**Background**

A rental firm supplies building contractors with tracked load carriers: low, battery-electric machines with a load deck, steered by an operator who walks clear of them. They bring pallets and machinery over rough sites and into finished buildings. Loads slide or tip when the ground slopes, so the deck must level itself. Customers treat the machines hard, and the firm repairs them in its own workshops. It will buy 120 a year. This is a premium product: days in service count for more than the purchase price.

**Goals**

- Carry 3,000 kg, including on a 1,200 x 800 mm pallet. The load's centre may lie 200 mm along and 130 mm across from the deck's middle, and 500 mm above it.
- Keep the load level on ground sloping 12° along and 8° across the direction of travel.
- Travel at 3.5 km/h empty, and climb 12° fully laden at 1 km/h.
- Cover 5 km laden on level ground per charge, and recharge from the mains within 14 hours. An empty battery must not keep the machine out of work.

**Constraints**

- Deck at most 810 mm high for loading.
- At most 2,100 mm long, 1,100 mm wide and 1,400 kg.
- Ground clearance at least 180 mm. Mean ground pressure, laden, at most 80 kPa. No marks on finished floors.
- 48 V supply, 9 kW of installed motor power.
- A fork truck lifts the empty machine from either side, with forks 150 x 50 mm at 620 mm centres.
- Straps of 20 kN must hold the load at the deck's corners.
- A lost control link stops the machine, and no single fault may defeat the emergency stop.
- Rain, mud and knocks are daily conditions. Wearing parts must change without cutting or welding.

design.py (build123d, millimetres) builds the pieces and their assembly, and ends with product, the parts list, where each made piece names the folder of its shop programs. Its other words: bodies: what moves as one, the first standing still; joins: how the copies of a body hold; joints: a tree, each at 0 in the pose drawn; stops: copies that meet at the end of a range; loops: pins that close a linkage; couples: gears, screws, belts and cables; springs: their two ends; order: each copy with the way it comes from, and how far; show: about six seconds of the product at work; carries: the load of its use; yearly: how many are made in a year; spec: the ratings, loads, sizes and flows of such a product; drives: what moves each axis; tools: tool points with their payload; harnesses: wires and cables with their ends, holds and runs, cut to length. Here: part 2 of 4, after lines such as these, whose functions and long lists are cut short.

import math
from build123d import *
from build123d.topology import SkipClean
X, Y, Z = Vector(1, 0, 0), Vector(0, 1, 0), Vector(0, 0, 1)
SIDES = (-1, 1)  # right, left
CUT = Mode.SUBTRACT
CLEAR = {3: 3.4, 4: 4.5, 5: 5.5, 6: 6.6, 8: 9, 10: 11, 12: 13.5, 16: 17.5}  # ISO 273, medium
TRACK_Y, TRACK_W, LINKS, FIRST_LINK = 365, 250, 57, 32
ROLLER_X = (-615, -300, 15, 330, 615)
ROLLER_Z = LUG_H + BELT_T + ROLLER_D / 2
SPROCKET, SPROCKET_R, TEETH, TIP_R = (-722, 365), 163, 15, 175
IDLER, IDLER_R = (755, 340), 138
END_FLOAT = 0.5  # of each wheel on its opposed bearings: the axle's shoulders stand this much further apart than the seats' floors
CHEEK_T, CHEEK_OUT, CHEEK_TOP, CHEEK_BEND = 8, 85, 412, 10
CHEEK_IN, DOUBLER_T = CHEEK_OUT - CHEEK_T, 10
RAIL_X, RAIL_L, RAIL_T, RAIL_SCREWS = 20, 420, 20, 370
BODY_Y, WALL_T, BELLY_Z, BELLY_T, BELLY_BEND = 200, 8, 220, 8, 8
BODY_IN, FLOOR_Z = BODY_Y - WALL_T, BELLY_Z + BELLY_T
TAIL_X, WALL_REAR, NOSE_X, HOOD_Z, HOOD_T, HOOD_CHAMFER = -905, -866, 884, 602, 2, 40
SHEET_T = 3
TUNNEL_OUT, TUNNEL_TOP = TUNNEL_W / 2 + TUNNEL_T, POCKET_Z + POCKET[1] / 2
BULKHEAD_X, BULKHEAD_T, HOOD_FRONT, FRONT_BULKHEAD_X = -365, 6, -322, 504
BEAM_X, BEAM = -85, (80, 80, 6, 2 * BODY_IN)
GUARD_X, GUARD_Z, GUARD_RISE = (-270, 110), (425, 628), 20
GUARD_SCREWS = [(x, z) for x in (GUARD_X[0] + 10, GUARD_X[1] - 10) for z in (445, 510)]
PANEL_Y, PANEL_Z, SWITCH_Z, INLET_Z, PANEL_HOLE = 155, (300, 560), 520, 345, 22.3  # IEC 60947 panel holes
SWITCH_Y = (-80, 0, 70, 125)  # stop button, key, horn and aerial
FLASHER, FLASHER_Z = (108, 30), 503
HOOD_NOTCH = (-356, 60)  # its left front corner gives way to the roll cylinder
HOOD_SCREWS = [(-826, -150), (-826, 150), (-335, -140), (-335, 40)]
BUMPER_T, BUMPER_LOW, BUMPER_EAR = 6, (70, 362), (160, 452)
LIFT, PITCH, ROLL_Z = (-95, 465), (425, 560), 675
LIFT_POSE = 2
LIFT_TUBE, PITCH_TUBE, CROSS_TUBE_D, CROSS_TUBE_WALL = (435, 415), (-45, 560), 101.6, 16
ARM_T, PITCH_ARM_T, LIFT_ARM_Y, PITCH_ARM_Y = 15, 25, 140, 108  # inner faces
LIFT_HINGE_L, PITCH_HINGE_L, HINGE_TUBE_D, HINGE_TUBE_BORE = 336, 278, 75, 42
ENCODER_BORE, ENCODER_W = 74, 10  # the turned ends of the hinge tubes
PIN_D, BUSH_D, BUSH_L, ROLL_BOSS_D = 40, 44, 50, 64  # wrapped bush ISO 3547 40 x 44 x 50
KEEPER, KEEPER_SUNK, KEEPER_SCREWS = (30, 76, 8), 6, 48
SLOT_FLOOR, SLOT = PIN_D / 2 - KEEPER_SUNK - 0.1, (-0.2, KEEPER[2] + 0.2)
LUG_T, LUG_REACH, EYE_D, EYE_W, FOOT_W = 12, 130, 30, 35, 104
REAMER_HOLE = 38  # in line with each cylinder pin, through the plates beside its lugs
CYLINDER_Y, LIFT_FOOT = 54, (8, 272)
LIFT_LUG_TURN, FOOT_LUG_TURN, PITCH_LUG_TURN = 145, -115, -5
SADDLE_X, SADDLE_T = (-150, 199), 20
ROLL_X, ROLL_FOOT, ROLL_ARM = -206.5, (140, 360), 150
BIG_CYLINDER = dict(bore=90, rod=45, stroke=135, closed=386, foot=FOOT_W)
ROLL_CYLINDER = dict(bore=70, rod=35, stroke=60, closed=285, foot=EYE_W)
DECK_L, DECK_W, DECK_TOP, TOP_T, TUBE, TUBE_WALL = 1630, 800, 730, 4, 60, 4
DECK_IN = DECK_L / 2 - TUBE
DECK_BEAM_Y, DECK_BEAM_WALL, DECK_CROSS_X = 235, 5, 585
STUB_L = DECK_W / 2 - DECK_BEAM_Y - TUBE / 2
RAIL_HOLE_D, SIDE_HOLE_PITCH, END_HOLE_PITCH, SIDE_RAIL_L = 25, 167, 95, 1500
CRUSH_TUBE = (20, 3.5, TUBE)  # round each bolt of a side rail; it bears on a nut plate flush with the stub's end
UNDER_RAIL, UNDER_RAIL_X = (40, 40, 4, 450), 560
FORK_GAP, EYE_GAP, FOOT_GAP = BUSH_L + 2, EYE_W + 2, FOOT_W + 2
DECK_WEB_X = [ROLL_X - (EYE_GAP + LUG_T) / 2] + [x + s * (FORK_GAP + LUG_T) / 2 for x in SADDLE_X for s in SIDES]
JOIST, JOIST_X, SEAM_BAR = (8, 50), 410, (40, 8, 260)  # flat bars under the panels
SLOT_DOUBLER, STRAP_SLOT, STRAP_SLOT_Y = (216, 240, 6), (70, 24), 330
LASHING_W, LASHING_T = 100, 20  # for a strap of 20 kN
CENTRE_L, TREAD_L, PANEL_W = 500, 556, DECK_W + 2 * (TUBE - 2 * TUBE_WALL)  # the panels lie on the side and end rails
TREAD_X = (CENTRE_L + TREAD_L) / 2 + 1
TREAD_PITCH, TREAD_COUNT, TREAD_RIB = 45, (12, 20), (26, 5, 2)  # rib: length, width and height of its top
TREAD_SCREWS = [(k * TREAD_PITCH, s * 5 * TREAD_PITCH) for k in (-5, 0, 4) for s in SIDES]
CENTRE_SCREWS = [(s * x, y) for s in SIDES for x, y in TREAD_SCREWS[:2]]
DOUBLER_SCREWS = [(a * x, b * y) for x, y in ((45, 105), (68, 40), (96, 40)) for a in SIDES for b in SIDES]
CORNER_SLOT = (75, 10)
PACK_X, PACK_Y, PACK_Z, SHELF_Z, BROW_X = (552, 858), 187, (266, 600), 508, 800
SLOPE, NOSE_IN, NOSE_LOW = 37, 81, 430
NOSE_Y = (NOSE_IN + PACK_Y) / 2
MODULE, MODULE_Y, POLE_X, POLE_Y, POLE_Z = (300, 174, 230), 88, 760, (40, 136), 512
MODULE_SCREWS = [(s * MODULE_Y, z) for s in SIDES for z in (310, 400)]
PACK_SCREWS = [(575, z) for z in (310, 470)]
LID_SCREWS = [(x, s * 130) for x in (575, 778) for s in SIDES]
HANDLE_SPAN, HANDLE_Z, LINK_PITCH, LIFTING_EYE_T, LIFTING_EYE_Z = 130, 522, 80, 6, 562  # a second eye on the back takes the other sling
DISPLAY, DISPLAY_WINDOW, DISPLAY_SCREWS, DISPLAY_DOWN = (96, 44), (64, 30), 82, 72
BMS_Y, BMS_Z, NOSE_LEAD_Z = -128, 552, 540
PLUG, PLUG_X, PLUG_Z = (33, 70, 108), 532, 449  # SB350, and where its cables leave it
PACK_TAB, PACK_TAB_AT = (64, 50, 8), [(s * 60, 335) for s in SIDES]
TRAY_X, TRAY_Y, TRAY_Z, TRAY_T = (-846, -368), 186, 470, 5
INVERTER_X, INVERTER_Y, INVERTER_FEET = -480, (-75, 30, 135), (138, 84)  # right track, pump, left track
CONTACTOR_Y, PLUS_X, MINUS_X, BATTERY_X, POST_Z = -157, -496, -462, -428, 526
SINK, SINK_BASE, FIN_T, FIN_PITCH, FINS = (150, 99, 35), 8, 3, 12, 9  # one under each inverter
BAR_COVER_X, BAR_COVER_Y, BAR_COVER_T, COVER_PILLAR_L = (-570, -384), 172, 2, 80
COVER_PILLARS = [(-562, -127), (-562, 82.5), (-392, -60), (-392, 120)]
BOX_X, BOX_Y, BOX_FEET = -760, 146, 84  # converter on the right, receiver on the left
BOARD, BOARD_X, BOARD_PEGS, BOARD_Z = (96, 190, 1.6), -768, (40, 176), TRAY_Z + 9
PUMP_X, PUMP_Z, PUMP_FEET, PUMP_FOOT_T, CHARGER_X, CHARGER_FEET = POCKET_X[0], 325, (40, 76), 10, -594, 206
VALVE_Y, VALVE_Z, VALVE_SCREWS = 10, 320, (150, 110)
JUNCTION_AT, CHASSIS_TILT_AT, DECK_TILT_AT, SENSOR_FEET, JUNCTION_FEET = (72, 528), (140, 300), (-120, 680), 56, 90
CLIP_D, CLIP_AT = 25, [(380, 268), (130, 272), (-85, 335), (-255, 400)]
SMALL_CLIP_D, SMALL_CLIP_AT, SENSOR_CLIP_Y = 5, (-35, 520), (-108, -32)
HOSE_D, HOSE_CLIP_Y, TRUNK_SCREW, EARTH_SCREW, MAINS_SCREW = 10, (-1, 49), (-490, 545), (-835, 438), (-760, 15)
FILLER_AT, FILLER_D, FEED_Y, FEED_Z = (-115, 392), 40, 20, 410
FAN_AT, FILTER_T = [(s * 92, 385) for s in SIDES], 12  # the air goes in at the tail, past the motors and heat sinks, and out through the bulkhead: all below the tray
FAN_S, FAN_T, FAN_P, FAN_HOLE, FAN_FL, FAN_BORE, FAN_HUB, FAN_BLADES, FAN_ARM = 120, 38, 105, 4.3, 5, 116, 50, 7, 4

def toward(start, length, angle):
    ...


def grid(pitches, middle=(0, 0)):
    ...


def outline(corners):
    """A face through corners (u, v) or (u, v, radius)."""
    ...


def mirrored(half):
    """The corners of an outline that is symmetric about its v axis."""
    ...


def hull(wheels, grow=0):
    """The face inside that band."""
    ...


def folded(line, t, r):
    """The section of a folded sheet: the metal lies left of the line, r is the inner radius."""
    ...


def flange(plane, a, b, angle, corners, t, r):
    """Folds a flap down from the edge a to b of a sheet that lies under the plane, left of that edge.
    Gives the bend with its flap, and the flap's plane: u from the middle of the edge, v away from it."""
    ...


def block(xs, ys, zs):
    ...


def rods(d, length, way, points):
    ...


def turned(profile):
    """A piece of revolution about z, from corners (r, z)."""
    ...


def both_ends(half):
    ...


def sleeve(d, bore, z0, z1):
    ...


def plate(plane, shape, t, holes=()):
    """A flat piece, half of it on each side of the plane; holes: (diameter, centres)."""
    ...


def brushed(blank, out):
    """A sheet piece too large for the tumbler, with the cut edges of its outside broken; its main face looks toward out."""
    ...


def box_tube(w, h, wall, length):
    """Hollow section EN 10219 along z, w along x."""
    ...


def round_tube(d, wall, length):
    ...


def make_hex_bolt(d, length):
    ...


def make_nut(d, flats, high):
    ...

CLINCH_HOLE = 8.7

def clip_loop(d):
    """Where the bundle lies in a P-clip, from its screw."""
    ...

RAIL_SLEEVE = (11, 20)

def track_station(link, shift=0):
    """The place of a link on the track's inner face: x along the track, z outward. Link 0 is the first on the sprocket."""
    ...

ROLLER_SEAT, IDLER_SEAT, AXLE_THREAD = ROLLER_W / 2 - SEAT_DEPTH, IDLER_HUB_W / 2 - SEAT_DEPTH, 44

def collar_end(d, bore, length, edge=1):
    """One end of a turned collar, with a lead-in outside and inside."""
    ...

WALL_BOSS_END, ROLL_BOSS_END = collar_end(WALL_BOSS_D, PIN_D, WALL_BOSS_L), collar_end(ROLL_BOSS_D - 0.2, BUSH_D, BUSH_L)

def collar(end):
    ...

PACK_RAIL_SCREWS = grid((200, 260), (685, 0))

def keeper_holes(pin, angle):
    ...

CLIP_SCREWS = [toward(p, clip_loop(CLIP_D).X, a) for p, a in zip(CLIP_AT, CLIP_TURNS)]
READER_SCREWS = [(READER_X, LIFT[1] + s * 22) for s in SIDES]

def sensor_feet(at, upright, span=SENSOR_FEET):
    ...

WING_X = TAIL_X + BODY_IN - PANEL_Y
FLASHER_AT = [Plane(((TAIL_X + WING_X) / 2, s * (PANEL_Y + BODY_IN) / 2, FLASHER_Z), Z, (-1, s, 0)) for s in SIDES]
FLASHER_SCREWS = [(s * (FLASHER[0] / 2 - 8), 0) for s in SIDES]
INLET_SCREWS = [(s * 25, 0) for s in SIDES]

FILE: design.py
def rear_panel_blank():
    with BuildPart() as panel:
        with BuildSketch(Plane.XY.offset(PANEL_Z[0])):
            half = [(WALL_REAR + 18, BODY_IN), (WING_X, BODY_IN), (TAIL_X, PANEL_Y)]
            add(folded(half + [(x, -y) for x, y in half[::-1]], SHEET_T, SHEET_T))
        extrude(amount=PANEL_Z[1] - PANEL_Z[0])
        with BuildSketch(Plane.YZ.offset(TAIL_X)):
            with Locations(*[(y, SWITCH_Z) for y in SWITCH_Y]):
                Circle(PANEL_HOLE / 2)
            with Locations(*FAN_AT):
                Circle(FAN_BORE / 2 - 4)
                with GridLocations(FAN_P, FAN_P, 2, 2):
                    Circle(CLEAR[6] / 2)
            with Locations((0, INLET_Z)):
                Circle(18)
                with Locations(*INLET_SCREWS):
                    Circle(1.5)
        extrude(amount=SHEET_T, mode=CUT)
        with BuildSketch(*FLASHER_AT):
            Circle(5)
            with Locations(*FLASHER_SCREWS):
                Circle(1.5)
        extrude(amount=-SHEET_T, mode=CUT)
    return panel.part


def make_rear_panel():
    return brushed(rear_panel_blank(), -X)


def rear_floor_blank():
    half = [(TAIL_X, PANEL_Y), (WING_X, BODY_IN), (WALL_REAR + 12, BODY_IN)]
    return plate(Plane.XY, outline(both_ends(half)), SHEET_T)


def make_rear_floor():
    return brushed(rear_floor_blank(), -Z)


def rear_hood_blank():
    t, y = HOOD_T, BODY_Y + HOOD_T + 0.5 - HOOD_CHAMFER
    setback = 2 * t * math.tan(math.radians(22.5))
    back, facet = TAIL_X + HOOD_CHAMFER + setback, HOOD_CHAMFER * math.sqrt(2) - 2 * setback
    edge = y - setback
    top = Plane.XY.offset(HOOD_Z)
    with BuildPart() as hood:
        with BuildSketch(top):
            add(outline(both_ends([(back + t, edge), (back, edge - t)]) + [(HOOD_FRONT, -edge), (HOOD_FRONT, HOOD_NOTCH[1], 6), (*HOOD_NOTCH, 6), (HOOD_NOTCH[0], edge)]))
            with Locations(*HOOD_SCREWS):
                Circle(CLEAR[6] / 2, mode=CUT)
        extrude(amount=-t)
        add(flange(top, (back, edge - t), (back, t - edge), 45, mirrored([(edge - t, 0), (edge - t, facet + 2)]), t, t)[0])
        for s, front in zip(SIDES, (HOOD_FRONT, HOOD_NOTCH[0])):  # u runs forward on the left side, rearward on the right
            ends, half = [(front, s * edge), (back + t, s * edge)][::s], (front - back - t) / 2
            bevel, plane = flange(top, *ends, 45, mirrored([(half, 0), (half, facet)]), t, t)
            skirt, _ = flange(plane, (half, facet), (-half, facet), 45, [(-s * half, 0), (s * half, 0), (s * half, 14), (s * (half - 50), 66, 8), (-s * (half - 45), 66, 20), (-s * (half - 20), 110), (-s * half, 110)], t, t)
            corner, _ = flange(plane, *[(-s * half, facet - t), (-s * half, t)][::s], 35, mirrored([(facet / 2 - t, 0), (1.5, 44)]), t, t)
            add(bevel + skirt + corner)
    return hood.part


def make_rear_hood():
    return brushed(rear_hood_blank(), Z)


PILLAR_L = HOOD_Z - HOOD_T - TRAY_Z


def make_pillar(flats, length, stud, hole):
    """A hexagon standoff; stud and hole: diameter and length."""
    with BuildPart() as pillar:
        with BuildSketch():
            RegularPolygon(flats / 2, 6, major_radius=False)
        extrude(amount=length)
        add(rods(*stud, -Z, [(0, 0, 0)]))
        add(rods(*hole, -Z, [(0, 0, length)]), mode=CUT)
    return pillar.part


def hinge_guard_blank():
    """Covers the lift pin and keeps hands out of the linkage; drawn for the left side, about its middle."""
    half, middle = (GUARD_X[1] - GUARD_X[0]) / 2, sum(GUARD_X) / 2
    with BuildPart() as guard:
        with BuildSketch(Plane.XY.offset(GUARD_Z[0])):
            add(folded(mirrored([(-half, 0), (25 - half, 0), (25 + GUARD_RISE - half, GUARD_RISE)]), SHEET_T, SHEET_T))
        extrude(amount=GUARD_Z[1] - GUARD_Z[0])
        add(rods(CLEAR[6], SHEET_T, Y, [(x - middle, 0, z) for x, z in GUARD_SCREWS]), mode=CUT)
    return guard.part


def make_hinge_guard():
    return brushed(hinge_guard_blank(), Y)


def make_bumper():
    shape = outline(mirrored([(BODY_Y, 332, 8), (BODY_Y, 425, 10), (178, 472, 10), (135, 472, 10), (95, 412, 10)]))
    return plate(Plane.YZ, shape, BUMPER_T, [(CLEAR[10], [(s * y, z) for y, z in (BUMPER_LOW, BUMPER_EAR) for s in SIDES])])


PACK_RAIL = (250, 30, PACK_Z[0] - FLOOR_Z)


def make_pack_rail():
    with BuildPart() as rail:
        Box(*PACK_RAIL)
        with Locations(Plane.XY.offset(PACK_RAIL[2] / 2)):
            with GridLocations(PACK_RAIL_SCREWS[2][0] - PACK_RAIL_SCREWS[0][0], 0, 2, 1):
                CounterBoreHole(RAIL_SLEEVE[0] / 2, 9, PACK_RAIL[2] - RAIL_SLEEVE[1])
    return rail.part


# Levelling linkage

LIFT_EYE, PITCH_FOOT, PITCH_EYE = toward(LIFT_TUBE, LUG_REACH, LIFT_LUG_TURN), toward(LIFT_TUBE, LUG_REACH, FOOT_LUG_TURN), toward(PITCH_TUBE, LUG_REACH, PITCH_LUG_TURN)


def make_lift_arm():
    shape = hull([(*LIFT, 55), (*LIFT_TUBE, 65), (*PITCH, 50)])
    with BuildPart() as arm:
        add(plate(Plane.XZ, shape, ARM_T, [(HINGE_TUBE_D + 0.3, [LIFT]), (CROSS_TUBE_D + 0.3, [LIFT_TUBE]), (PIN_D, [PITCH]), (8, keeper_holes(PITCH, -90)), (REAMER_HOLE, [LIFT_EYE])]))
        split(bisect_by=Plane.YZ.offset(LIFT[0] - 25))  # its open end gives way to the rear saddle
    return arm.part


def make_pitch_arm():
    """Deepest ahead of the cross tube, where it is bent most."""
    back, (x, z), tube = SADDLE_X[0] + SADDLE_T / 2, PITCH, PITCH_TUBE[0]
    lower = [(back, z - 52), (tube - 35, z - 52, 40), (tube + 10, z - 80, 80), (tube + 135, z - 80, 200), (x + 52, z - 50, 46)]
    upper = [(x + 52, z + 52, 46), (SADDLE_X[1] - 60, z + 52), (tube + 110, z + 64, 200), (tube - 45, z + 64, 20), (tube - 62, z + 52, 20), (back, z + 52)]
    return plate(Plane.XZ, outline(lower + upper), PITCH_ARM_T, [(HINGE_TUBE_D + 0.3, [PITCH]), (REAMER_HOLE, [PITCH_EYE])])


def hinge_tube_end(length):
    outside, inside = collar_end(ENCODER_BORE - 0.05, BUSH_D, length)
    return [(r, length / 2 - ENCODER_W) for r in (HINGE_TUBE_D / 2, outside[0][0])] + outside, inside + [(BUSH_D / 2, length / 2 - BUSH_L), (HINGE_TUBE_BORE / 2, length / 2 - BUSH_L)]


def make_lift_hinge_tube():
    return collar(hinge_tube_end(LIFT_HINGE_L))


def make_pitch_hinge_tube():
    return collar(hinge_tube_end(PITCH_HINGE_L))


LIFT_CROSS_TUBE, PITCH_CROSS_TUBE = (CROSS_TUBE_D, CROSS_TUBE_WALL, 2 * (LIFT_ARM_Y + ARM_T)), (CROSS_TUBE_D, CROSS_TUBE_WALL, 2 * PITCH_ARM_Y)


def make_lift_cross_tube():
    return round_tube(*LIFT_CROSS_TUBE)


def make_pitch_cross_tube():
    return round_tube(*PITCH_CROSS_TUBE)


def make_cylinder_lug():
    return plate(Plane.XZ, hull([(0, 0, 64), (LUG_REACH, 0, 32)]), LUG_T, [(CROSS_TUBE_D + 0.3, [(0, 0)]), (EYE_D, [(LUG_REACH, 0)])])


SADDLE_PEAK = [(58, PITCH[1] + 52, 10), (40, ROLL_Z + 45, 42), (-40, ROLL_Z + 45, 42), (-58, PITCH[1] + 52, 10)]
SMALL_CLIP_SCREW = toward(SMALL_CLIP_AT, clip_loop(SMALL_CLIP_D).X, 90)
FOOT_Z = ROLL_FOOT[1] - 40


def make_front_saddle():
    low, top = PITCH[1] - 16, PITCH[1] + 52
    return plate(Plane.YZ, outline([(-PITCH_ARM_Y, top), (-PITCH_ARM_Y, low), (PITCH_ARM_Y, low), (PITCH_ARM_Y, top)] + SADDLE_PEAK), SADDLE_T, [(ROLL_BOSS_D, [(0, ROLL_Z)])])


def make_rear_saddle():
    """Its leg carries the foot of the roll cylinder."""
    top, low = PITCH[1] + 52, FOOT_Z - SADDLE_T
    leg = [(-140, top, 5), (-140, 460, 20), (15, 385, 40), (65, low, 10), (180, low), (180, 570, 20), (140, top, 10)]
    return plate(Plane.YZ, outline(leg + SADDLE_PEAK), SADDLE_T, [(ROLL_BOSS_D, [(0, ROLL_Z)]), (6, [SMALL_CLIP_SCREW])])


def make_roll_boss():
    return collar(ROLL_BOSS_END)


ROLL_SHELF = (80, 110)


def make_roll_shelf():
    return plate(Plane.XY, Rectangle(*ROLL_SHELF), SADDLE_T)


def make_saddle_rib():
    """Doubles the rear saddle's leg, which the roll cylinder bends."""
    return plate(Plane.YZ, outline([(102, FOOT_Z), (102, 606, 10), (50, 606, 20), (20, 540, 40), (20, 395, 40), (62, FOOT_Z)]), SADDLE_T)


def make_roll_gusset():
    reach = ROLL_SHELF[0] - SADDLE_T
    return plate(Plane.XZ, outline([(0, 0), (0, 86), (-3, 86), (-16, 36, 60), (-reach, 14), (-reach, 0)]), SADDLE_T)


def make_roll_lug():
    return plate(Plane.YZ, outline(mirrored([(31, FOOT_Z - ROLL_FOOT[1]), (31, 30, 30)])), LUG_T, [(EYE_D, [(0, 0)])])


def hinge_pin_profile(grip):
    r = PIN_D / 2 - 0.02  # f7
    return [(r - 2, -grip - 3), (r, -grip), (r, 15), (r - 1, 16)]


def hinge_pin(grip):
    """z = 0 is the face that carries the keeper."""
    profile = hinge_pin_profile(grip)
    with BuildPart() as pin:
        add(turned([(0, profile[0][1])] + profile + [(0, profile[-1][1])]))
        add(block((SLOT_FLOOR, PIN_D), (-PIN_D, PIN_D), SLOT), mode=CUT)
    return pin.part


LIFT_GRIP, PITCH_GRIP, ROLL_GRIP = 2 * BODY_Y, 2 * (LIFT_ARM_Y + ARM_T), FORK_GAP + 2 * LUG_T
EYE_GRIP, FOOT_GRIP = EYE_GAP + 2 * LUG_T, FOOT_GAP + 2 * LUG_T


def make_lift_pin():
    return hinge_pin(LIFT_GRIP)


def make_pitch_pin():
    return hinge_pin(PITCH_GRIP)


def make_roll_pin():
    return hinge_pin(ROLL_GRIP)


def make_keeper():
    return plate(Plane.XY, RectangleRounded(*KEEPER[:2], 4), KEEPER[2], [(CLEAR[8], [(0, s * KEEPER_SCREWS / 2) for s in SIDES])])


PIN_HEAD_D, PIN_HEAD_T, PIN_FLAT, PIN_STOP, PIN_SCREW_Z = 42, 18, 17, (28, 20, 10), 10
PIN_STOP_X = PIN_FLAT + 0.6 + PIN_STOP[2] / 2


def cylinder_pin_profile(grip):
    r, head = EYE_D / 2 - 0.04, PIN_HEAD_D / 2
    return [(head - 1, -PIN_HEAD_T), (head, 1 - PIN_HEAD_T), (head, 0), (r, 0), (r, grip), (r - 2, grip + 5)]


def cylinder_pin(grip):
    """The flat of its head lies against a stop on the lug, so that the eye turns on the pin; a screw through the stop enters the head and keeps the pin in."""
    with BuildPart() as pin:
        add(turned([(0, -PIN_HEAD_T)] + cylinder_pin_profile(grip) + [(0, grip + 5)]))
        add(block((PIN_FLAT, PIN_HEAD_D), (-PIN_HEAD_D, PIN_HEAD_D), (-PIN_HEAD_T, 0)), mode=CUT)
        add(rods(CLEAR[8], 12, -X, [(PIN_FLAT, 0, -PIN_SCREW_Z)]), mode=CUT)
    return pin.part


def make_pin_stop():
    """Stands on the lug at z = 0."""
    width, high, t = PIN_STOP
    return plate(Plane.YZ, outline(mirrored([(width / 2, -high, 5), (width / 2, 0)])), t, [(8, [(0, -PIN_SCREW_Z)])])


def make_eye_pin():
    return cylinder_pin(EYE_GRIP)


def make_foot_pin():
    return cylinder_pin(FOOT_GRIP)


NECK, PISTON_AT, PISTON_L = 34, 62, 50
BIG_VALVE, ROLL_VALVE, VALVE_H, PORT_GAP = (150, 220), (50, 110), 30, 24


def cylinder_barrel(valve, bore, rod, stroke, closed, foot):
    """Along x from its foot pin, with the load-holding valve and the pipe to the rod side toward +z."""
    r, front = bore / 2 + 6, closed - NECK - 12
    with BuildPart() as barrel:
        add(rods(2 * r, front - NECK, X, [(NECK, 0, 0)]))
        chamfer(barrel.edges().filter_by(GeomType.CIRCLE), 2)
        add(rods(2 * EYE_D, foot, Y, [(0, -foot / 2, 0)]) + [block((0, NECK), (-foot / 2, foot / 2), (-20, 20))])
        add(block(valve, (-22, 22), (r - 8, r + VALVE_H)))
        add(rods(10, front - 50 - valve[1], X, [(valve[1], 0, r + 6)]) + rods(20, 18, Z, [(front - 50, 0, r - 4)]))
        add(rods(EYE_D, foot, Y, [(0, -foot / 2, 0)]) + rods(bore, PISTON_L + stroke, X, [(PISTON_AT, 0, 0)]) + rods(rod + 0.1, closed, X, [(PISTON_AT, 0, 0)]), mode=CUT)
    return barrel.part


def cylinder_rod(bore, rod, closed, **_):
    """Its eye is the origin."""
    with BuildPart() as piece:
        add(rods(bore - 0.1, PISTON_L, X, [(PISTON_AT - closed, 0, 0)]) + rods(rod, closed - PISTON_AT - NECK - 4, X, [(PISTON_AT - closed, 0, 0)]))
        add(rods(2 * EYE_D, EYE_W, Y, [(0, -EYE_W / 2, 0)]) + [block((-NECK - 4, 0), (-EYE_W / 2, EYE_W / 2), (-24, 24))])
        add(rods(EYE_D, EYE_W, Y, [(0, -EYE_W / 2, 0)]), mode=CUT)
    return piece.part


def make_levelling_barrel():
    return cylinder_barrel(BIG_VALVE, **BIG_CYLINDER)


def make_levelling_rod():
    return cylinder_rod(**BIG_CYLINDER)


def make_roll_barrel():
    return cylinder_barrel(ROLL_VALVE, **ROLL_CYLINDER)


def make_roll_rod():
    return cylinder_rod(**ROLL_CYLINDER)


MANIFOLD_TOP, PUMP_MOTOR_R = PUMP_Z + 35, 68


def make_power_pack():
    """Motor, pump manifold and tank in line along y, the filler through the bulkhead; the origin lies on the fork tunnel."""
    z = PUMP_Z - TUNNEL_TOP
    with BuildPart() as pack:
        add(block((-74, 74), (-178, -48), (6, 172)))
        fillet(pack.edges(), 12)
        add(block((-60, 60), (-30, 30), (0, MANIFOLD_TOP - TUNNEL_TOP)))
        add(block((-32, 32), (-46, 46), (0, PUMP_FOOT_T)))
        add(rods(2 * PUMP_MOTOR_R, 128, Y, [(0, 50, z)]) + rods(24, 104, Y, [(0, -52, z)]) + rods(FILLER_D, 50, X, [(50, FILLER_AT[0], FILLER_AT[1] - TUNNEL_TOP)]))
        add(rods(CLEAR[8], PUMP_FOOT_T, Z, [(*p, 0) for p in grid(PUMP_FEET)]), mode=CUT)
    return pack.part


VALVE_BACK, VALVE_DEEP, LIFT_PORTS, PITCH_PORTS, PORT_Z = -372, 60, (-60, -36), (-8, 16), 335
ROLL_PORTS, ROLL_PORT_Y, ROLL_PORT_Z = (-336, -312), 42, 425


def make_valve_block():
    """Three proportional sections; the inlet plate with P, T and the coils' socket reaches back through the bulkhead."""
    face = BULKHEAD_X + BULKHEAD_T
    with BuildPart() as valves:
        add(block((face, face + 8), (VALVE_Y - 85, VALVE_Y + 85), (VALVE_Z - 65, VALVE_Z + 65)))
        add(block((face, face + VALVE_DEEP), (-75, 85), (PORT_Z - 40, PORT_Z + 18)))
        add(block((VALVE_BACK, face + 8), (-30, 30), (FEED_Z - 45, FEED_Z + 15)))
        add(rods(34, 150, Z, [(face + 36, y, 250) for y in (-38, 4, 52)]))  # solenoids
        add(block((ROLL_PORTS[0] - 11, ROLL_PORTS[1] + 11), (ROLL_PORT_Y, ROLL_PORT_Y + 20), (PORT_Z, ROLL_PORT_Z + 11)))
        add(rods(CLEAR[6], 8, X, [(face, *p) for p in grid(VALVE_SCREWS, (VALVE_Y, VALVE_Z))]), mode=CUT)
    return valves.part


def make_encoder_ring():
    return sleeve(102, ENCODER_BORE, -ENCODER_W, 0)


def make_encoder_reader():
    """Stands on the wall at z = 0."""
    with BuildPart() as reader:
        add([block((-14, 14), (-14, 14), (0, 38)), block((-10, 10), (-29, 29), (0, 5))])
        add(rods(CLEAR[5], 5, Z, [(0, z - LIFT[1], 0) for _, z in READER_SCREWS]), mode=CUT)
    return reader.part


# Deck: its tubes are drawn along z, with +y up

PANEL_SCREW_AT = [(s * (x + TREAD_X), y) for s in SIDES for x, y in TREAD_SCREWS] + CENTRE_SCREWS
DECK_CROSS_L = 2 * DECK_BEAM_Y - TUBE


def deck_tube(length, wall=TUBE_WALL):
    return box_tube(TUBE, TUBE, wall, length)


def make_deck_beam():
    with BuildPart() as beam:
        add(deck_tube(2 * DECK_IN, DECK_BEAM_WALL))
        add(rods(5, DECK_BEAM_WALL, -Y, [(y - DECK_BEAM_Y, TUBE / 2, x) for x, y in PANEL_SCREW_AT if y > 0]), mode=CUT)
    return beam.part


def make_deck_cross_tube():
    return deck_tube(DECK_CROSS_L)


def make_deck_stub():
    return deck_tube(STUB_L)


def flat_bar(*sizes):
    with BuildPart() as bar:
        Box(*sizes)
    return bar.part


def make_deck_joist():
    return flat_bar(*JOIST, DECK_CROSS_L)


def make_seam_bar():
    return flat_bar(*SEAM_BAR)


SIDE_HOLES, END_HOLES = [k * SIDE_HOLE_PITCH for k in range(-4, 5)], [s * k * END_HOLE_PITCH for k in (1, 2, 3) for s in SIDES]


def make_side_rail():
    with BuildPart() as rail:
        add(deck_tube(SIDE_RAIL_L))
        add(rods(RAIL_HOLE_D, TUBE_WALL, -X, [(TUBE / 2, 0, z) for z in SIDE_HOLES]), mode=CUT)
        add(rods(CRUSH_TUBE[0] + 0.2, TUBE, -X, [(TUBE / 2, 0, s * DECK_CROSS_X) for s in SIDES]), mode=CUT)
    return rail.part


def make_crush_tube():
    return round_tube(*CRUSH_TUBE)


def make_end_rail():
    with BuildPart() as rail:
        add(deck_tube(DECK_W - 2 * SHEET_T))
        add(rods(RAIL_HOLE_D, TUBE_WALL, -X, [(TUBE / 2, 0, z) for z in END_HOLES]), mode=CUT)
        add(rods(CLEAR[12], TUBE_WALL, X, [(-TUBE / 2, 0, s * END_HOLE_PITCH) for s in SIDES]), mode=CUT)
    return rail.part


def make_rail_cap():
    return plate(Plane.XY, RectangleRounded(TUBE, TUBE, 2 * TUBE_WALL), SHEET_T)


def make_hole_plug():
    r, barb = RAIL_HOLE_D / 2, -TUBE_WALL - 0.1
    with BuildPart() as plug:
        add(turned([(0, 0), (r - 1.1, 0), (r - 1.1, -10), (r - 0.5, -10), (r + 0.4, barb), (r - 0.1, barb), (r - 0.1, 0), (r + 2.5, 0), (r + 2.5, 1.6, 1.2), (0, 1.6)]))
        with BuildSketch():  # its skirt is slit into fingers
            with PolarLocations(r, 8):
                Rectangle(4, 2)
        extrude(amount=-10, mode=CUT)
    return plug.part


def make_tube_plug():
    bore = TUBE - 2 * TUBE_WALL
    with BuildPart() as plug:
        with BuildSketch():
            RectangleRounded(TUBE, TUBE, 2 * TUBE_WALL)
        extrude(amount=5)
        fillet(plug.edges().group_by(Axis.Z)[-1], 3)
        with BuildSketch():
            RectangleRounded(bore, bore, TUBE_WALL)
            RectangleRounded(bore - 5, bore - 5, 2, mode=CUT)
        extrude(amount=-15)
    return plug.part


def make_nut_plate():
    side = TUBE - 2 * TUBE_WALL - 0.2
    return plate(Plane.XY, RectangleRounded(side, side, 6), LUG_T, [(12, [(0, 0)])])


def make_under_rail():
    return box_tube(*UNDER_RAIL)


def make_lashing_plate():
    with BuildPart() as piece:
        with BuildSketch():
            add(outline(both_ends([(-TUBE + 8, LASHING_W / 2), (68, LASHING_W / 2, 32)])))
            with Locations((32, 0)):
                SlotOverall(54, 36, rotation=90, mode=CUT)
        extrude(amount=-LASHING_T)
    return piece.part


def make_t_screw():
    """Clamps an attachment in the end rail; its collar bears at z = 0."""
    with BuildPart() as screw:
        add(turned([(0, -76), (6, -76), (6, -50), (12, -50), (12, 0), (17, 0), (17, 38, 3), (8, 38), (8, 52), (12, 52), (12, 80), (0, 80)]))
        add(plate(Plane.XZ, outline(mirrored([(14, 62), (20, 72, 5), (34, 74, 5), (34, 88, 6)])), 16))
    return screw.part


TREAD_CORNER = (DECK_IN - TREAD_X, DECK_W / 2)
RIB_GRID = [((i - (TREAD_COUNT[0] - 1) / 2) * TREAD_PITCH, (j - (TREAD_COUNT[1] - 1) / 2) * TREAD_PITCH, 45 if (i + j) % 2 else 135) for i in range(TREAD_COUNT[0]) for j in range(TREAD_COUNT[1])]
TREAD_RIBS = [rib for rib in RIB_GRID if rib[0] < TREAD_CORNER[0] or abs(rib[1]) < TREAD_CORNER[1]]
CENTRE_RIBS = [rib for rib in RIB_GRID if abs(rib[0]) < CENTRE_L / 2 - TREAD_PITCH and abs(rib[1]) > TREAD_CORNER[1]]
SUNK_D = 11.3  # for ISO 10642 M5


def deck_panel(shape, screws, ribs):
    length, width, high = TREAD_RIB
    with BuildPart(mode=Mode.PRIVATE) as rib:
        with BuildSketch():
            SlotOverall(length + 2 * high, width + 2 * high)
        extrude(amount=high, taper=45)
    with BuildPart() as panel:
        extrude(shape, amount=TOP_T)
        with Locations(*[(*p, TOP_T) for p in screws]):
            CounterSinkHole(CLEAR[5] / 2, SUNK_D / 2, counter_sink_angle=90)
        with SkipClean():
            add([Pos(x, y, TOP_T) * Rot(0, 0, turn) * rib.part for x, y, turn in ribs], clean=False)
            add([Pos(x, y, 0) * Rot(0, 0, turn) * rib.part for x, y, turn in ribs], clean=False, mode=CUT)
    return panel.part


def make_tread_panel():
    """The deck's end lies toward +x."""
    (x, y), (length, width) = TREAD_CORNER, CORNER_SLOT
    corner = [(x, PANEL_W / 2), (x, y + width), (x - length, y + width), (x - length, y), (TREAD_L / 2, y)]
    return deck_panel(outline(both_ends([(-TREAD_L / 2, PANEL_W / 2)] + corner)), TREAD_SCREWS, TREAD_RIBS)


def make_centre_panel():
    with BuildSketch() as flat:
        Rectangle(CENTRE_L, PANEL_W)
        with GridLocations(0, STRAP_SLOT_Y, 1, 3):
            SlotOverall(*STRAP_SLOT, mode=CUT)
    return deck_panel(flat.sketch, CENTRE_SCREWS + DOUBLER_SCREWS, CENTRE_RIBS)


def make_slot_doubler():
    """Stiffens the centre panel round its middle strap slot."""
    with BuildSketch() as flat:
        RectangleRounded(*SLOT_DOUBLER[:2], 50)
        SlotOverall(*STRAP_SLOT, mode=CUT)
    return plate(Plane.XY, flat.sketch, SLOT_DOUBLER[2], [(5, DOUBLER_SCREWS)])


def make_deck_web():
    y, top = DECK_CROSS_L / 2, DECK_TOP - TOP_T
    shape = outline(mirrored([(70, 632, 40), (175, 643, 20), (y, top - TUBE + 6), (y, top)]))
    return plate(Plane.YZ, shape, LUG_T, [(PIN_D, [(0, ROLL_Z)]), (EYE_D, [(ROLL_ARM, ROLL_Z)]), (8, keeper_holes((0, ROLL_Z), 180)), (5, sensor_feet(DECK_TILT_AT, True))])


# Battery pack

BROW = Plane((BROW_X, 0, PACK_Z[1] - 1), Y, (math.sin(math.radians(SLOPE)), 0, math.cos(math.radians(SLOPE))))  # the nose's slope: u across, v up the slope
BROW_TOP = toward((BROW_X, PACK_Z[1] - 1), 4, -SLOPE)
BROW_LOW = (NOSE_X, PACK_Z[1] - 1 - (NOSE_X - BROW_X) * math.tan(math.radians(SLOPE)))
BMS_SCREWS = [(y, BMS_Z) for y in (-70, 130)]


def make_pack_tub():
    top = PACK_Z[1] - 10
    with BuildPart() as tub:
        with BuildSketch(Plane.YZ.offset(PACK_X[0])):
            add(folded(mirrored([(-PACK_Y, top), (-PACK_Y, PACK_Z[0])]), SHEET_T, SHEET_T))
        extrude(amount=PACK_X[1] - PACK_X[0])
        add(block((BROW_X, PACK_X[1]), (-PACK_Y, PACK_Y), (SHELF_Z, top)), mode=CUT)
        add(rods(CLEAR[6], 2 * PACK_Y, Y, [(x, -PACK_Y, z) for x, z in PACK_SCREWS]), mode=CUT)
    return tub.part


def make_pack_front():
    with BuildPart() as front:
        with BuildSketch(Plane.XZ):
            add(folded([(PACK_X[1], PACK_Z[0] + SHEET_T), (PACK_X[1], SHELF_Z), (BROW_X, SHELF_Z), (BROW_X, PACK_Z[1]), (BROW_X - 32, PACK_Z[1])], SHEET_T, SHEET_T))
        extrude(amount=PACK_Y - SHEET_T, both=True)
        chamfer(front.edges().filter_by(Axis.X).group_by(Axis.Z)[0], SHEET_T)
        add(rods(CLEAR[8], SHEET_T, -X, [(PACK_X[1], *p) for p in MODULE_SCREWS] + [(BROW_X, s * HANDLE_SPAN / 2, HANDLE_Z + 6) for s in SIDES]), mode=CUT)
        add(rods(16, SHEET_T, -X, [(BROW_X, s * NOSE_Y, NOSE_LEAD_Z) for s in SIDES]), mode=CUT)
        add(rods(CLINCH_HOLE, SHEET_T, -Z, [(*p, PACK_Z[1]) for p in LID_SCREWS[2:]]), mode=CUT)
    return front.part


def make_pack_back():
    t = SHEET_T
    face, y, low, top = Plane((PACK_X[0], 0, 0), -Y, -X), PACK_Y - 3 * t, PACK_Z[0] + t + 1, PACK_Z[1] - 2 * t
    with BuildPart() as back:
        with BuildSketch(face):
            add(outline(mirrored([(y - 4, low), (y, low + 4), (y, top - 4), (y - 4, top)])))
        extrude(amount=-t)
        for a, b in (((y, low + 4), (y, top - 4)), ((y - 4, top), (4 - y, top)), ((-y, top - 4), (-y, low + 4))):
            add(flange(face, a, b, 90, mirrored([(math.dist(a, b) / 2, 0), (math.dist(a, b) / 2, 27, 4)]), t, t)[0])
        with BuildSketch(Plane.YZ.offset(PACK_X[0])):
            with Locations((BMS_Y, BMS_Z)):
                RectangleRounded(PLUG[1] + 10, 44, 2)
            with Locations(*MODULE_SCREWS, *BMS_SCREWS):
                Circle(CLEAR[8] / 2)
        extrude(amount=t, mode=CUT)
        add(rods(CLINCH_HOLE, 2 * PACK_Y, Y, [(x, -PACK_Y, z) for x, z in PACK_SCREWS]) + rods(CLINCH_HOLE, t, -Z, [(*p, PACK_Z[1]) for p in LID_SCREWS[:2]]), mode=CUT)
    return back.part


def make_pack_tab():
    """A tongue on the pack's back, which slides into the front bulkhead."""
    length, width, t = PACK_TAB
    return plate(Plane.XY, outline(both_ends([(0, width / 2), (11 - length, width / 2), (-length, width / 2 - 6, 3)])), t)


def make_nose_skin():
    with BuildPart() as skin:
        with BuildSketch(Plane.XZ):
            add(folded([(NOSE_X, NOSE_LOW), BROW_LOW, BROW_TOP], SHEET_T, SHEET_T))
        extrude(amount=PACK_Y - NOSE_Y - SHEET_T, both=True)
        with BuildSketch(BROW):
            with Locations((0, -DISPLAY_DOWN)):
                RectangleRounded(*DISPLAY_WINDOW, 3)
                with GridLocations(DISPLAY_SCREWS, 0, 2, 1):
                    Circle(1.5)
        extrude(amount=-SHEET_T, mode=CUT)
        add(rods(CLEAR[10], SHEET_T, -X, [(NOSE_X, s * (BUMPER_EAR[0] - NOSE_Y), BUMPER_EAR[1]) for s in SIDES]), mode=CUT)
    return skin.part


def make_nose_side():
    shape = outline([(NOSE_X, NOSE_LOW), (*BROW_LOW, 2 * SHEET_T), BROW_TOP, (BROW_X, BROW_TOP[1]), (BROW_X, SHELF_Z, 4), (PACK_X[1], SHELF_Z), (PACK_X[1], NOSE_LOW)])
    return plate(Plane.XZ, shape, SHEET_T)


def make_lifting_eye():
    return plate(Plane.XZ, outline(both_ends([(0, 26), (36, 16, 14)])), LIFTING_EYE_T, [(18, [(18, 0)])])


def make_pack_handle():
    with BuildPart() as handle:
        with BuildLine() as path:
            FilletPolyline((0, -HANDLE_SPAN / 2), (78, -HANDLE_SPAN / 2), (78, HANDLE_SPAN / 2), (0, HANDLE_SPAN / 2), radius=16)
        with BuildSketch(Plane.YZ):
            with Locations((-HANDLE_SPAN / 2, 0)):
                Circle(8)
        sweep(path=path.line)
        add(rods(8, 16, X, [(0, s * HANDLE_SPAN / 2, 0) for s in SIDES]), mode=CUT)
    return handle.part


def pack_hood_blank():
    t, y, front = HOOD_T, PACK_Y + 0.5 + HOOD_T, BROW_X - 1
    with BuildPart() as hood:
        with BuildSketch(Plane.YZ):
            add(folded(mirrored([(y, 400), (y, HOOD_Z)]), t, t))
        extrude(amount=NOSE_X)
        with BuildSketch(Plane.XZ):
            add(outline([(PACK_X[0] - 4, HOOD_Z + 1), (PACK_X[0] - 4, 503), (790, 503, 4), (836, 568, 4), (front, HOOD_Z - 3 * t), (front, HOOD_Z + 1)]))
            with Locations((PACK_X[0], 573)):  # finger notch
                RectangleRounded(82, 36, 10, mode=CUT)
        extrude(amount=BODY_Y, both=True, mode=Mode.INTERSECT)
        half = PACK_Y - NOSE_Y - 4
        for s in SIDES:
            add(flange(Plane.XY.offset(HOOD_Z), (front, s * NOSE_Y - half), (front, s * NOSE_Y + half), SLOPE, mirrored([(half, 0), (half, 45, 3)]), t, t)[0])
        add(rods(CLEAR[6], t, -Z, [(*p, HOOD_Z) for p in LID_SCREWS]), mode=CUT)
    return hood.part


def make_pack_hood():
    return brushed(pack_hood_blank(), Z)

MODULE_X, MODULE_Z = sum(PACK_X) / 2, PACK_Z[0] + SHEET_T
MODULE_HOLES = [(s, z - MODULE_Z) for s in SIDES for _, z in MODULE_SCREWS[:2]]
MODULE_POLES = [(POLE_X - MODULE_X, s * (POLE_Y[1] - POLE_Y[0]) / 2, POLE_Z - MODULE_Z) for s in SIDES]


def make_cell_module():
    """Eight prismatic cells between two end plates."""
    length, width, high = MODULE
    with BuildPart() as module:
        Box(*MODULE, align=(Align.CENTER, Align.CENTER, Align.MIN))
        with Locations((0, 0, high / 2)):
            with GridLocations(35, width, 9, 2):
                Box(2, 6, high, mode=CUT)
        add(rods(20, POLE_Z - MODULE_Z - high, -Z, MODULE_POLES))
        add(rods(8, 14, -Z, MODULE_POLES) + [r for s, z in MODULE_HOLES for r in rods(8, 12, X * -s, [(s * length / 2, 0, z)])], mode=CUT)
    return module.part


def make_cell_link():
    """Its hump gives, so that the modules don't work on the poles."""
    half = LINK_PITCH / 2
    with BuildPart() as link:
        with BuildSketch(Plane.XZ):
            add(folded([(-half - 13, 0), (16 - half, 0), (0, 18), (half - 16, 0), (half + 13, 0)], SHEET_T, 2 * SHEET_T))
        extrude(amount=14, both=True)
        add(rods(CLEAR[8], SHEET_T, Z, [(s * half, 0, 0) for s in SIDES]), mode=CUT)
    return link.part


def make_terminal_screw():
    """M8 with a captive conical spring washer, drawn pressed flat."""
    with BuildPart() as screw:
        add(Pos(0, 0, 2) * make_hex_bolt(8, 16))
        add(rods(18, 2, Z, [(0, 0, 0)]))
    return screw.part


def make_battery_plug(tight=0.04):
    with BuildPart() as plug:
        with BuildSketch():
            RectangleRounded(PLUG[0] + tight, PLUG[1] + tight, 4)
        extrude(amount=PLUG[2])
    return plug.part


BMS_POLES = [(POLE_X - LINK_PITCH, s * POLE_Y[1], POLE_Z) for s in SIDES]
BMS_FRONT, BMS_NOSE = 640, 513


def make_battery_manager():
    back = PACK_X[0] + SHEET_T
    with BuildPart() as unit:
        add(block((back, BMS_FRONT), (-172, 172), (501, 580)))
        add(block((BMS_NOSE, back), (BMS_Y - PLUG[1] / 2 - 3, BMS_Y + PLUG[1] / 2 + 3), (BMS_Z - 20, BMS_Z + 20)))  # SB350 socket below, M12 socket at its side
        add(Pos(PLUG_X, BMS_Y, PLUG_Z) * make_battery_plug(0), mode=CUT)
        add([block((BMS_FRONT, x + 14), (y - 14, y + 14), (499.5, z)) for x, y, z in BMS_POLES])
        add(rods(8, 13, -Z, BMS_POLES) + rods(8, 12, X, [(back, *p) for p in BMS_SCREWS]), mode=CUT)
    return unit.part


def make_nose_instrument():
    """The case of the display and of the front lamp."""
    with BuildPart() as unit:
        with BuildSketch():
            RectangleRounded(*DISPLAY, 4)
            with GridLocations(DISPLAY_SCREWS, 0, 2, 1):
                Circle(CLEAR[3] / 2, mode=CUT)
        extrude(amount=3)
        with BuildSketch():
            RectangleRounded(DISPLAY_WINDOW[0] - 1, DISPLAY_WINDOW[1] - 1, 3)
        extrude(amount=-10)
        with BuildSketch(Plane.XY.offset(3)):
            RectangleRounded(*DISPLAY_WINDOW, 2)
        extrude(amount=-1, mode=CUT)
    return unit.part


# Electrics

def footed_box(size, foot, holes, foot_t=5):
    """A sealed unit on a base with M5 holes."""
    with BuildPart() as unit:
        with BuildSketch():
            RectangleRounded(*size[:2], 5)
        extrude(amount=size[2])
        chamfer(unit.edges().group_by(Axis.Z)[-1], 2)
        with BuildSketch():
            RectangleRounded(*foot, 5)
            with Locations(*holes):
                Circle(CLEAR[5] / 2, mode=CUT)
        extrude(amount=foot_t)
    return unit.part


PHASE_X, PHASE_PITCH, POWER_L, POWER_H, POST_THREAD = -528, 26, 124, 46, 16
LINK_POSTS = [(x - INVERTER_X, 0, POST_Z - TRAY_Z) for x in (PLUS_X, MINUS_X)]
INVERTER_POSTS = LINK_POSTS + [(PHASE_X - INVERTER_X, k * PHASE_PITCH, POST_Z - TRAY_Z) for k in (-1, 0, 1)]
CONTACTOR_POSTS = LINK_POSTS + [(BATTERY_X - INVERTER_X, 0, POST_Z - TRAY_Z)]
CONTACTOR_FEET = [(s * INVERTER_FEET[0] / 2, -16) for s in SIDES]


def power_unit(width, feet, posts):
    with BuildPart() as unit:
        add(footed_box((POWER_L, width, POWER_H), (INVERTER_FEET[0] + 12, width), feet))
        add(rods(18, 12, -Z, posts))
        add(rods(8, POST_THREAD, -Z, posts), mode=CUT)
    return unit.part


def make_inverter():
    return power_unit(100, grid(INVERTER_FEET), INVERTER_POSTS)


def make_contactor_box():
    """Posts for switched plus, minus and battery plus; its fused outlets return through the minus post."""
    return power_unit(56, CONTACTOR_FEET, CONTACTOR_POSTS)


def make_bus_bar():
    """Plus and minus each join the contactor box to the three inverters."""
    return plate(Plane.XY, outline(mirrored([(11, CONTACTOR_Y - 13, 4), (11, INVERTER_Y[-1] + 13, 4)])), SHEET_T, [(CLEAR[8], [(0, y) for y in (CONTACTOR_Y, *INVERTER_Y)])])


def make_bar_cover():
    """Keeps tools and drips off the bars and posts."""
    return plate(Plane.XY, outline(both_ends([(x, BAR_COVER_Y, 8) for x in BAR_COVER_X])), BAR_COVER_T, [(CLEAR[5], COVER_PILLARS)])


FIN_Y = [(k - (FINS - 1) / 2) * FIN_PITCH for k in range(FINS)]
SINK_SECTION = [(SINK[1] / 2, 0), (-SINK[1] / 2, 0)] + [(y + u, z) for y in FIN_Y for u, z in mirrored([(-FIN_T / 2, -SINK_BASE), (-FIN_T / 2, -SINK[2])])][1:-1]


def make_heat_sink():
    with BuildPart() as sink:
        with BuildSketch(Plane.YZ):
            add(outline(SINK_SECTION))
        extrude(amount=SINK[0] / 2, both=True)
        add(rods(5, SINK_BASE, -Z, [(*p, 0) for p in grid(INVERTER_FEET)]), mode=CUT)
    return sink.part


def make_small_unit():
    """The case of the converter and of the radio receiver."""
    return footed_box((70, 66, 30), (BOX_FEET + 12, 40), [(s * BOX_FEET / 2, 0) for s in SIDES])


def make_charger():
    with BuildPart() as charger:
        add(footed_box((96, 190, 62), (60, CHARGER_FEET + 14), [(0, s * CHARGER_FEET / 2) for s in SIDES]))
        with Locations((0, 15, 62)):
            with GridLocations(11, 0, 7, 1):
                Box(6, 130, 24, mode=CUT)
    return charger.part


def make_fan_frame():
    with BuildPart() as frame:
        with BuildSketch(Plane.XY, Plane.XY.offset(FAN_T - FAN_FL)):
            RectangleRounded(FAN_S, FAN_S, 4)
        extrude(amount=FAN_FL)
        add(rods(FAN_S - 0.4, FAN_T, Z, [(0, 0, 0)]))
        add(rods(FAN_BORE, FAN_T, Z, [(0, 0, 0)]) + rods(FAN_HOLE, FAN_T, Z, [(*p, 0) for p in grid((FAN_P, FAN_P))]), mode=CUT)
        with BuildSketch():  # the motor's base and its struts
            Circle(FAN_HUB / 2)
            with PolarLocations(0, 2, angular_range=180):
                Rectangle(FAN_BORE + 1, 4.2)
        extrude(amount=FAN_ARM)
    return frame.part


def make_fan_rotor():
    low, high = FAN_ARM + 0.4, FAN_T - 0.5
    tip = FAN_BORE / 2 - 1.2
    with BuildPart() as blade:
        for r, lean, half in ((FAN_HUB / 2 - 4, 55, 15), (tip + 2, 34, 25)):
            with BuildSketch(Plane((r, 0, (low + high) / 2), (0, *toward((0, 0), 1, lean)), X)):
                with BuildLine():
                    ThreePointArc((-half, 0), (0, 0.14 * half + 1.1), (half, 0))
                    ThreePointArc((half, 0), (0, 0.14 * half), (-half, 0))
                make_face()
        loft()
        add(rods(2 * tip, high - low, Z, [(0, 0, low)]), mode=Mode.INTERSECT)
    with BuildPart() as rotor:
        add(turned([(0, low), (FAN_HUB / 2, low), (FAN_HUB / 2, high, 1.5), (0, high)]))
        with PolarLocations(0, FAN_BLADES):
            add(blade.part)
    return rotor.part


def make_fan_filter():
    """Louvres shed the rain; the filter mat behind them is left out"""
    opening = FAN_P - 10
    with BuildPart() as case:
        with BuildSketch():
            RectangleRounded(FAN_S, FAN_S, 6)
            Rectangle(opening, opening, mode=CUT)
            with GridLocations(FAN_P, FAN_P, 2, 2):
                Circle(3, mode=CUT)
        extrude(amount=FILTER_T)
        with BuildSketch(Plane.YZ):
            with GridLocations(10, 0, 9, 1):
                add(outline([(2, 6), (3.5, 6), (-2, FILTER_T), (-3.5, FILTER_T)]))
        extrude(amount=opening / 2, both=True)
    return case.part


SENSOR_W, SENSOR_H, JUNCTION_PITCH = 40, 24, 18


def make_sensor_case(span):
    """The case of a tilt sensor and of the CAN junction; its feet lie along y."""
    return footed_box((SENSOR_W, span - 14, SENSOR_H), (24, span + 12), sensor_feet((0, 0), True, span))


def make_controller_board():
    with BuildPart() as board:
        with BuildSketch():
            Rectangle(*BOARD[:2])
            with Locations(*grid(BOARD_PEGS)):
                Circle(2.15, mode=CUT)
        extrude(amount=BOARD[2])
    return board.part


CASE_H, CASE_WALL, CASE_RIM, GASKET_T, GASKET_GAP = 28, 3, 4, 3, 2  # the lugs stop the lid with its gasket squeezed by a third
SOCKET_ROW, SOCKET_PITCH, SOCKET_COUNT, M12_D, M12_H = 37, 23, 8, 16, 30  # M12 board sockets, each sealed in the lid by its O-ring
SOCKET_AT = [(s * SOCKET_ROW, (n - (SOCKET_COUNT - 1) / 2) * SOCKET_PITCH) for s in SIDES[::-1] for n in range(SOCKET_COUNT)]
BUS, BUS_COLOURS = ["+12V", "GND", "CANH", "CANL"], ["red", "black", "white", "blue", "yellow"]
VALVE_COILS = [f"{axis}_{way}" for axis in ("LIFT", "PITCH", "ROLL") for way in ("OUT", "IN")]
CAN, CONTROL = [None] + BUS, ["ENABLE"] + BUS
SOCKETS = {  # of the board, J1 onward, with the nets of their pins: the front row, then the rear row, each from the right
    "contactor": ["SAFE", "COIL"], "battery": CAN, "encoder": CAN, "right": CONTROL, "valves": ["SAFE", *VALVE_COILS[::-1], "SAFE"], "pump": CONTROL, "left": CONTROL, "trunk": CAN,
    "supply": ["VIN", "GND"], "right flasher": ["+12V", "FLASH"], "stop": ["STOP+", "STOP_A", "STOP+", "STOP_B"], "fans": ["FAN+", "FAN"] * 2,
    "horn": ["+12V", "HORN"], "left flasher": ["+12V", "FLASH"], "radio stop": ["STOP_A", "RADIO_A", "STOP_B", "RADIO_B"], "radio": CAN}
SOCKET_KINDS = {name: "M12 power" if name == "supply" else f"M12 {max(len(pins), 4)}" for name, pins in SOCKETS.items()}
SOCKET_PIECES = {"M12 4": "Output socket", "M12 5": "Bus socket", "M12 8": "Valve socket", "M12 power": "Supply socket"}
CASE_IN = (BOARD[0] + 2, BOARD[1] + 2)
CASE_OUT = tuple(size + 2 * CASE_RIM for size in CASE_IN)
CASE_SCREWS = [(s * (CASE_OUT[0] / 2 + 4), k * 84) for s in SIDES for k in (-1, 0, 1)]


def case_outline():
    with BuildSketch() as flat:
        RectangleRounded(*CASE_OUT, 5)
        with Locations(*CASE_SCREWS):
            RectangleRounded(12, 12, 2)
    return flat.sketch


def make_controller_case():
    seat = BOARD_Z - TRAY_Z
    with BuildPart() as case:
        extrude(case_outline(), amount=CASE_H)
        for z, size, r in ((CASE_H - GASKET_GAP, [size + 0.4 for size in CASE_OUT], 5), (seat, CASE_IN, 1), (CASE_WALL, (BOARD[0] - 4, BOARD[1] - 4), 2)):  # gasket, board, and a ledge under its rim
            with BuildSketch(Plane.XY.offset(z)):
                RectangleRounded(*size, r)
            extrude(amount=CASE_H, mode=CUT)
        add(rods(11, seat, Z, [(*p, 0) for p in grid(BOARD_PEGS)]) + rods(4, seat + BOARD[2] - 0.2, Z, [(*p, 0) for p in grid(BOARD_PEGS)]))  # pegs locate the board
        add(rods(5, seat, Z, [(s * SOCKET_ROW, k * 2 * SOCKET_PITCH, 0) for s in SIDES for k in (-1, 0, 1)]))  # posts between the sockets
        add(rods(CLEAR[4], CASE_H, Z, [(*p, 0) for p in CASE_SCREWS]), mode=CUT)
    return case.part


def make_board_socket():
    r = M12_D / 2
    return turned([(0, 0), (r, 0), (r, M12_H - 8), (r - 1, M12_H - 7), (r - 1, M12_H), (r - 2, M12_H), (r - 2, M12_H - 1), (0, M12_H - 1)])


def make_controller_gasket():
    with BuildSketch() as flat:
        RectangleRounded(*CASE_OUT, 5)
        RectangleRounded(*CASE_IN, 1, mode=CUT)
    return plate(Plane.XY, flat.sketch, GASKET_T)


def make_controller_lid():
    with BuildPart() as lid:
        with BuildSketch():
            add(case_outline())
            with Locations(*SOCKET_AT):
                Circle(M12_D / 2 + 0.1, mode=CUT)
            with Locations(*CASE_SCREWS):
                Circle(CLEAR[4] / 2, mode=CUT)
        extrude(amount=CASE_WALL)
        add(rods(8, TRAY_Z + CASE_H - BOARD_Z - BOARD[2], -Z, [(*p, 0) for p in grid(BOARD_PEGS)]))  # posts hold the board down
    return lid.part


DEVICE_DEEP, AERIAL_DEEP, INLET_DEEP = 36, 15, 46


def panel_device(front, deep=DEVICE_DEEP):
    return turned([(0, -deep), (10, -deep), (10, -13), (11, -13), (11, 0), (15, 0)] + front)


def make_stop_button():
    return panel_device([(15, 11, 1), (9, 11), (9, 18), (20, 18), (20, 33, 9), (0, 33)])


def make_key_switch():
    with BuildPart() as switch:
        add(panel_device([(15, 12, 2), (0, 12)]))
        add(plate(Plane.XZ, outline(mirrored([(4, 12), (4, 16), (11, 18, 2), (11, 36, 6)])), 4, [(5, [(0, 30)])]))
    return switch.part


def make_horn():
    return panel_device([(15, 14, 3), (5, 14), (5, 10), (0, 10)])


def make_aerial():
    return panel_device([(23, 0), (23, 16, 10), (0, 16)], AERIAL_DEEP)


def make_panel_nut():
    return make_nut(22, 27, 6)


def make_charge_inlet():
    with BuildPart() as inlet:
        with BuildSketch():
            RectangleRounded(60, 46, 8)
            with Locations(*INLET_SCREWS):
                Circle(CLEAR[3] / 2, mode=CUT)
        extrude(amount=3)
        add(turned([(0, -INLET_DEEP), (9, -INLET_DEEP), (9, -30), (17.5, -30), (17.5, 0), (20, 0), (20, 16, 4), (0, 16)]))
    return inlet.part


def make_flasher():
    with BuildPart() as lamp:
        with BuildSketch():
            SlotOverall(FLASHER[0] - 26, FLASHER[1] - 4)
        extrude(amount=14)
        fillet(lamp.edges().group_by(Axis.Z)[-1], 8)
        with BuildSketch():
            SlotOverall(*FLASHER)
            with Locations(*FLASHER_SCREWS):
                Circle(CLEAR[3] / 2, mode=CUT)
        extrude(amount=3)
        add(rods(9, 6, -Z, [(0, 0, 0)]))
    return lamp.part


# Where the copies stand: the right side's first

def facing(point, way, x=None):
    return Location(Plane(origin=point, x_dir=x, z_dir=way))


def beside(xz, y):
    return Vector(xz[0], y, xz[1])


def on_track(xz, s, out=0):
    return beside(xz, s * (TRACK_Y + out))


def each(places, points, z=0):
    return [place * Pos(p[0], p[1], z) for place in places for p in points]


def tilted(places):
    return [TILT * place for place in places]


def posed(*point):
    """A point of the lowered linkage or deck, as it stands."""
    return (TILT * Pos(Vector(*point))).position


def way_of(place, local=Z):
    return (place * Pos(Vector(local))).position - place.position


HOME, FLIP = Location(), Rot(180, 0, 0)
TILT = Pos(beside(LIFT, 0)) * Rot(0, -LIFT_POSE, 0) * Pos(-beside(LIFT, 0))
AHEAD, UP = way_of(TILT, X), way_of(TILT, Z)
TRACKS = [Pos(0, s * TRACK_Y, 0) for s in SIDES]
DRIVES = [facing(on_track(SPROCKET, s), Y * s, X) for s in SIDES]
HUBS = [facing(on_track(SPROCKET, s), Y * s, way_of(track_station(0))) for s in SIDES]
ROLLERS = [facing(on_track((x, ROLLER_Z), s), Y * s, X) for s in SIDES for x in ROLLER_X]
IDLERS = [facing(on_track(IDLER, s), Y * s, X) for s in SIDES]
SEATS = [wheel * end * Pos(0, 0, seat) for wheels, seat in ((ROLLERS, ROLLER_SEAT), (IDLERS, IDLER_SEAT)) for wheel in wheels for end in (HOME, FLIP)]
SHOULDERS = each(SEATS, [(0, 0)], END_FLOAT / 2)
AXLE_ENDS = [wheel * end for wheel in ROLLERS for end in (Pos(0, 0, CHEEK_OUT + DOUBLER_T), FLIP * Pos(0, 0, CHEEK_OUT))]
RAIL_SLEEVES = each(TRACKS, [(RAIL_X + s * RAIL_SCREWS / 2, 0) for s in SIDES], CHEEK_TOP + CHEEK_T) + each([HOME], PACK_RAIL_SCREWS, FLOOR_Z)
TENSIONERS = [facing(on_track((0, IDLER[1]), s), X, Y) for s in SIDES]
CYLINDER_ENDS = [(beside(LIFT_FOOT, -CYLINDER_Y), posed(beside(LIFT_EYE, -CYLINDER_Y)), Y),
                 (posed(beside(PITCH_FOOT, CYLINDER_Y)), posed(beside(PITCH_EYE, CYLINDER_Y)), Y),
                 (posed(ROLL_X, *ROLL_FOOT), posed(ROLL_X, ROLL_ARM, ROLL_Z), -AHEAD)]  # foot, eye and pin axis of lift, pitch and roll
BARRELS = [facing(foot, (eye - foot).cross(pin), eye - foot) for foot, eye, pin in CYLINDER_ENDS]
RODS = [facing(eye, (eye - foot).cross(pin), eye - foot) for foot, eye, pin in CYLINDER_ENDS]
FOOT_PINS = [facing(ends[0] + way * FOOT_GRIP / 2, -way, flat) for ends, way, flat in zip(CYLINDER_ENDS, (Y, -Y), (Z, AHEAD))]
EYE_PINS = [facing(CYLINDER_ENDS[k][end] - way * EYE_GRIP / 2, way, flat) for k, end, way, flat in ((0, 1, -Y, UP), (1, 1, Y, UP), (2, 0, AHEAD, Y), (2, 1, AHEAD, UP))]
HINGE_PINS = [facing(beside(LIFT, -BODY_Y), -Y, X), TILT * facing(beside(PITCH, -PITCH_GRIP / 2), -Y, -Z)] + tilted(facing((x - s * ROLL_GRIP / 2, 0, ROLL_Z), X * -s, -Y) for x, s in zip(SADDLE_X, SIDES))
HINGE_TUBES = tilted([facing(beside(LIFT, 0), Y), facing(beside(PITCH, 0), Y)] + [facing((x, 0, ROLL_Z), X) for x in SADDLE_X])
FANS = [facing((TAIL_X + SHEET_T + FAN_T, *p), -X, Z) for p in FAN_AT]
BULKHEAD_FACE = facing((BULKHEAD_X + BULKHEAD_T, 0, 0), X, Y)
TAIL_FACE = facing((TAIL_X, 0, 0), -X, -Y)
DEVICES = each([TAIL_FACE], [(-y, SWITCH_Z) for y in SWITCH_Y])
INLET = TAIL_FACE * Pos(0, INLET_Z)
JUNCTION = BULKHEAD_FACE * Pos(*JUNCTION_AT)
TILT_SENSORS = [BULKHEAD_FACE * Pos(*CHASSIS_TILT_AT) * Rot(0, 0, 90), TILT * facing((DECK_WEB_X[0] - LUG_T / 2, *DECK_TILT_AT), -X, Y)]
INVERTERS = [Pos(INVERTER_X, y, TRAY_Z) for y in INVERTER_Y]
CONTACTOR = Pos(INVERTER_X, CONTACTOR_Y, TRAY_Z)
SMALL_UNITS = [Pos(BOX_X, s * BOX_Y, TRAY_Z) for s in SIDES]
INSTRUMENTS = each([Location(BROW)], [(s * NOSE_Y, -DISPLAY_DOWN) for s in SIDES])
WALL_CLIPS = [facing(beside(screw, -BODY_IN), Y, beside(loop, 0) - beside(screw, 0)) for loop, screw in zip(CLIP_AT, CLIP_SCREWS)]
DECK_CLIP = TILT * facing((SADDLE_X[0] - SADDLE_T / 2, *SMALL_CLIP_SCREW), -X, -Z)
TRUNK_CLIPS = [facing(beside(TRUNK_SCREW, s * BODY_IN), Y * -s, -Z) for s in SIDES]
HOSE_CLIPS = [facing((BEAM_X, y, FLOOR_Z + BEAM[1]), Z, Y * -s) for y, s in zip(HOSE_CLIP_Y, SIDES)]
SENSOR_CLIPS = [facing((BEAM_X, y, FLOOR_Z + BEAM[1]), Z, Y) for y in SENSOR_CLIP_Y]
MAINS_CLIP = facing((*MAINS_SCREW, FLOOR_Z), Z, -Y)
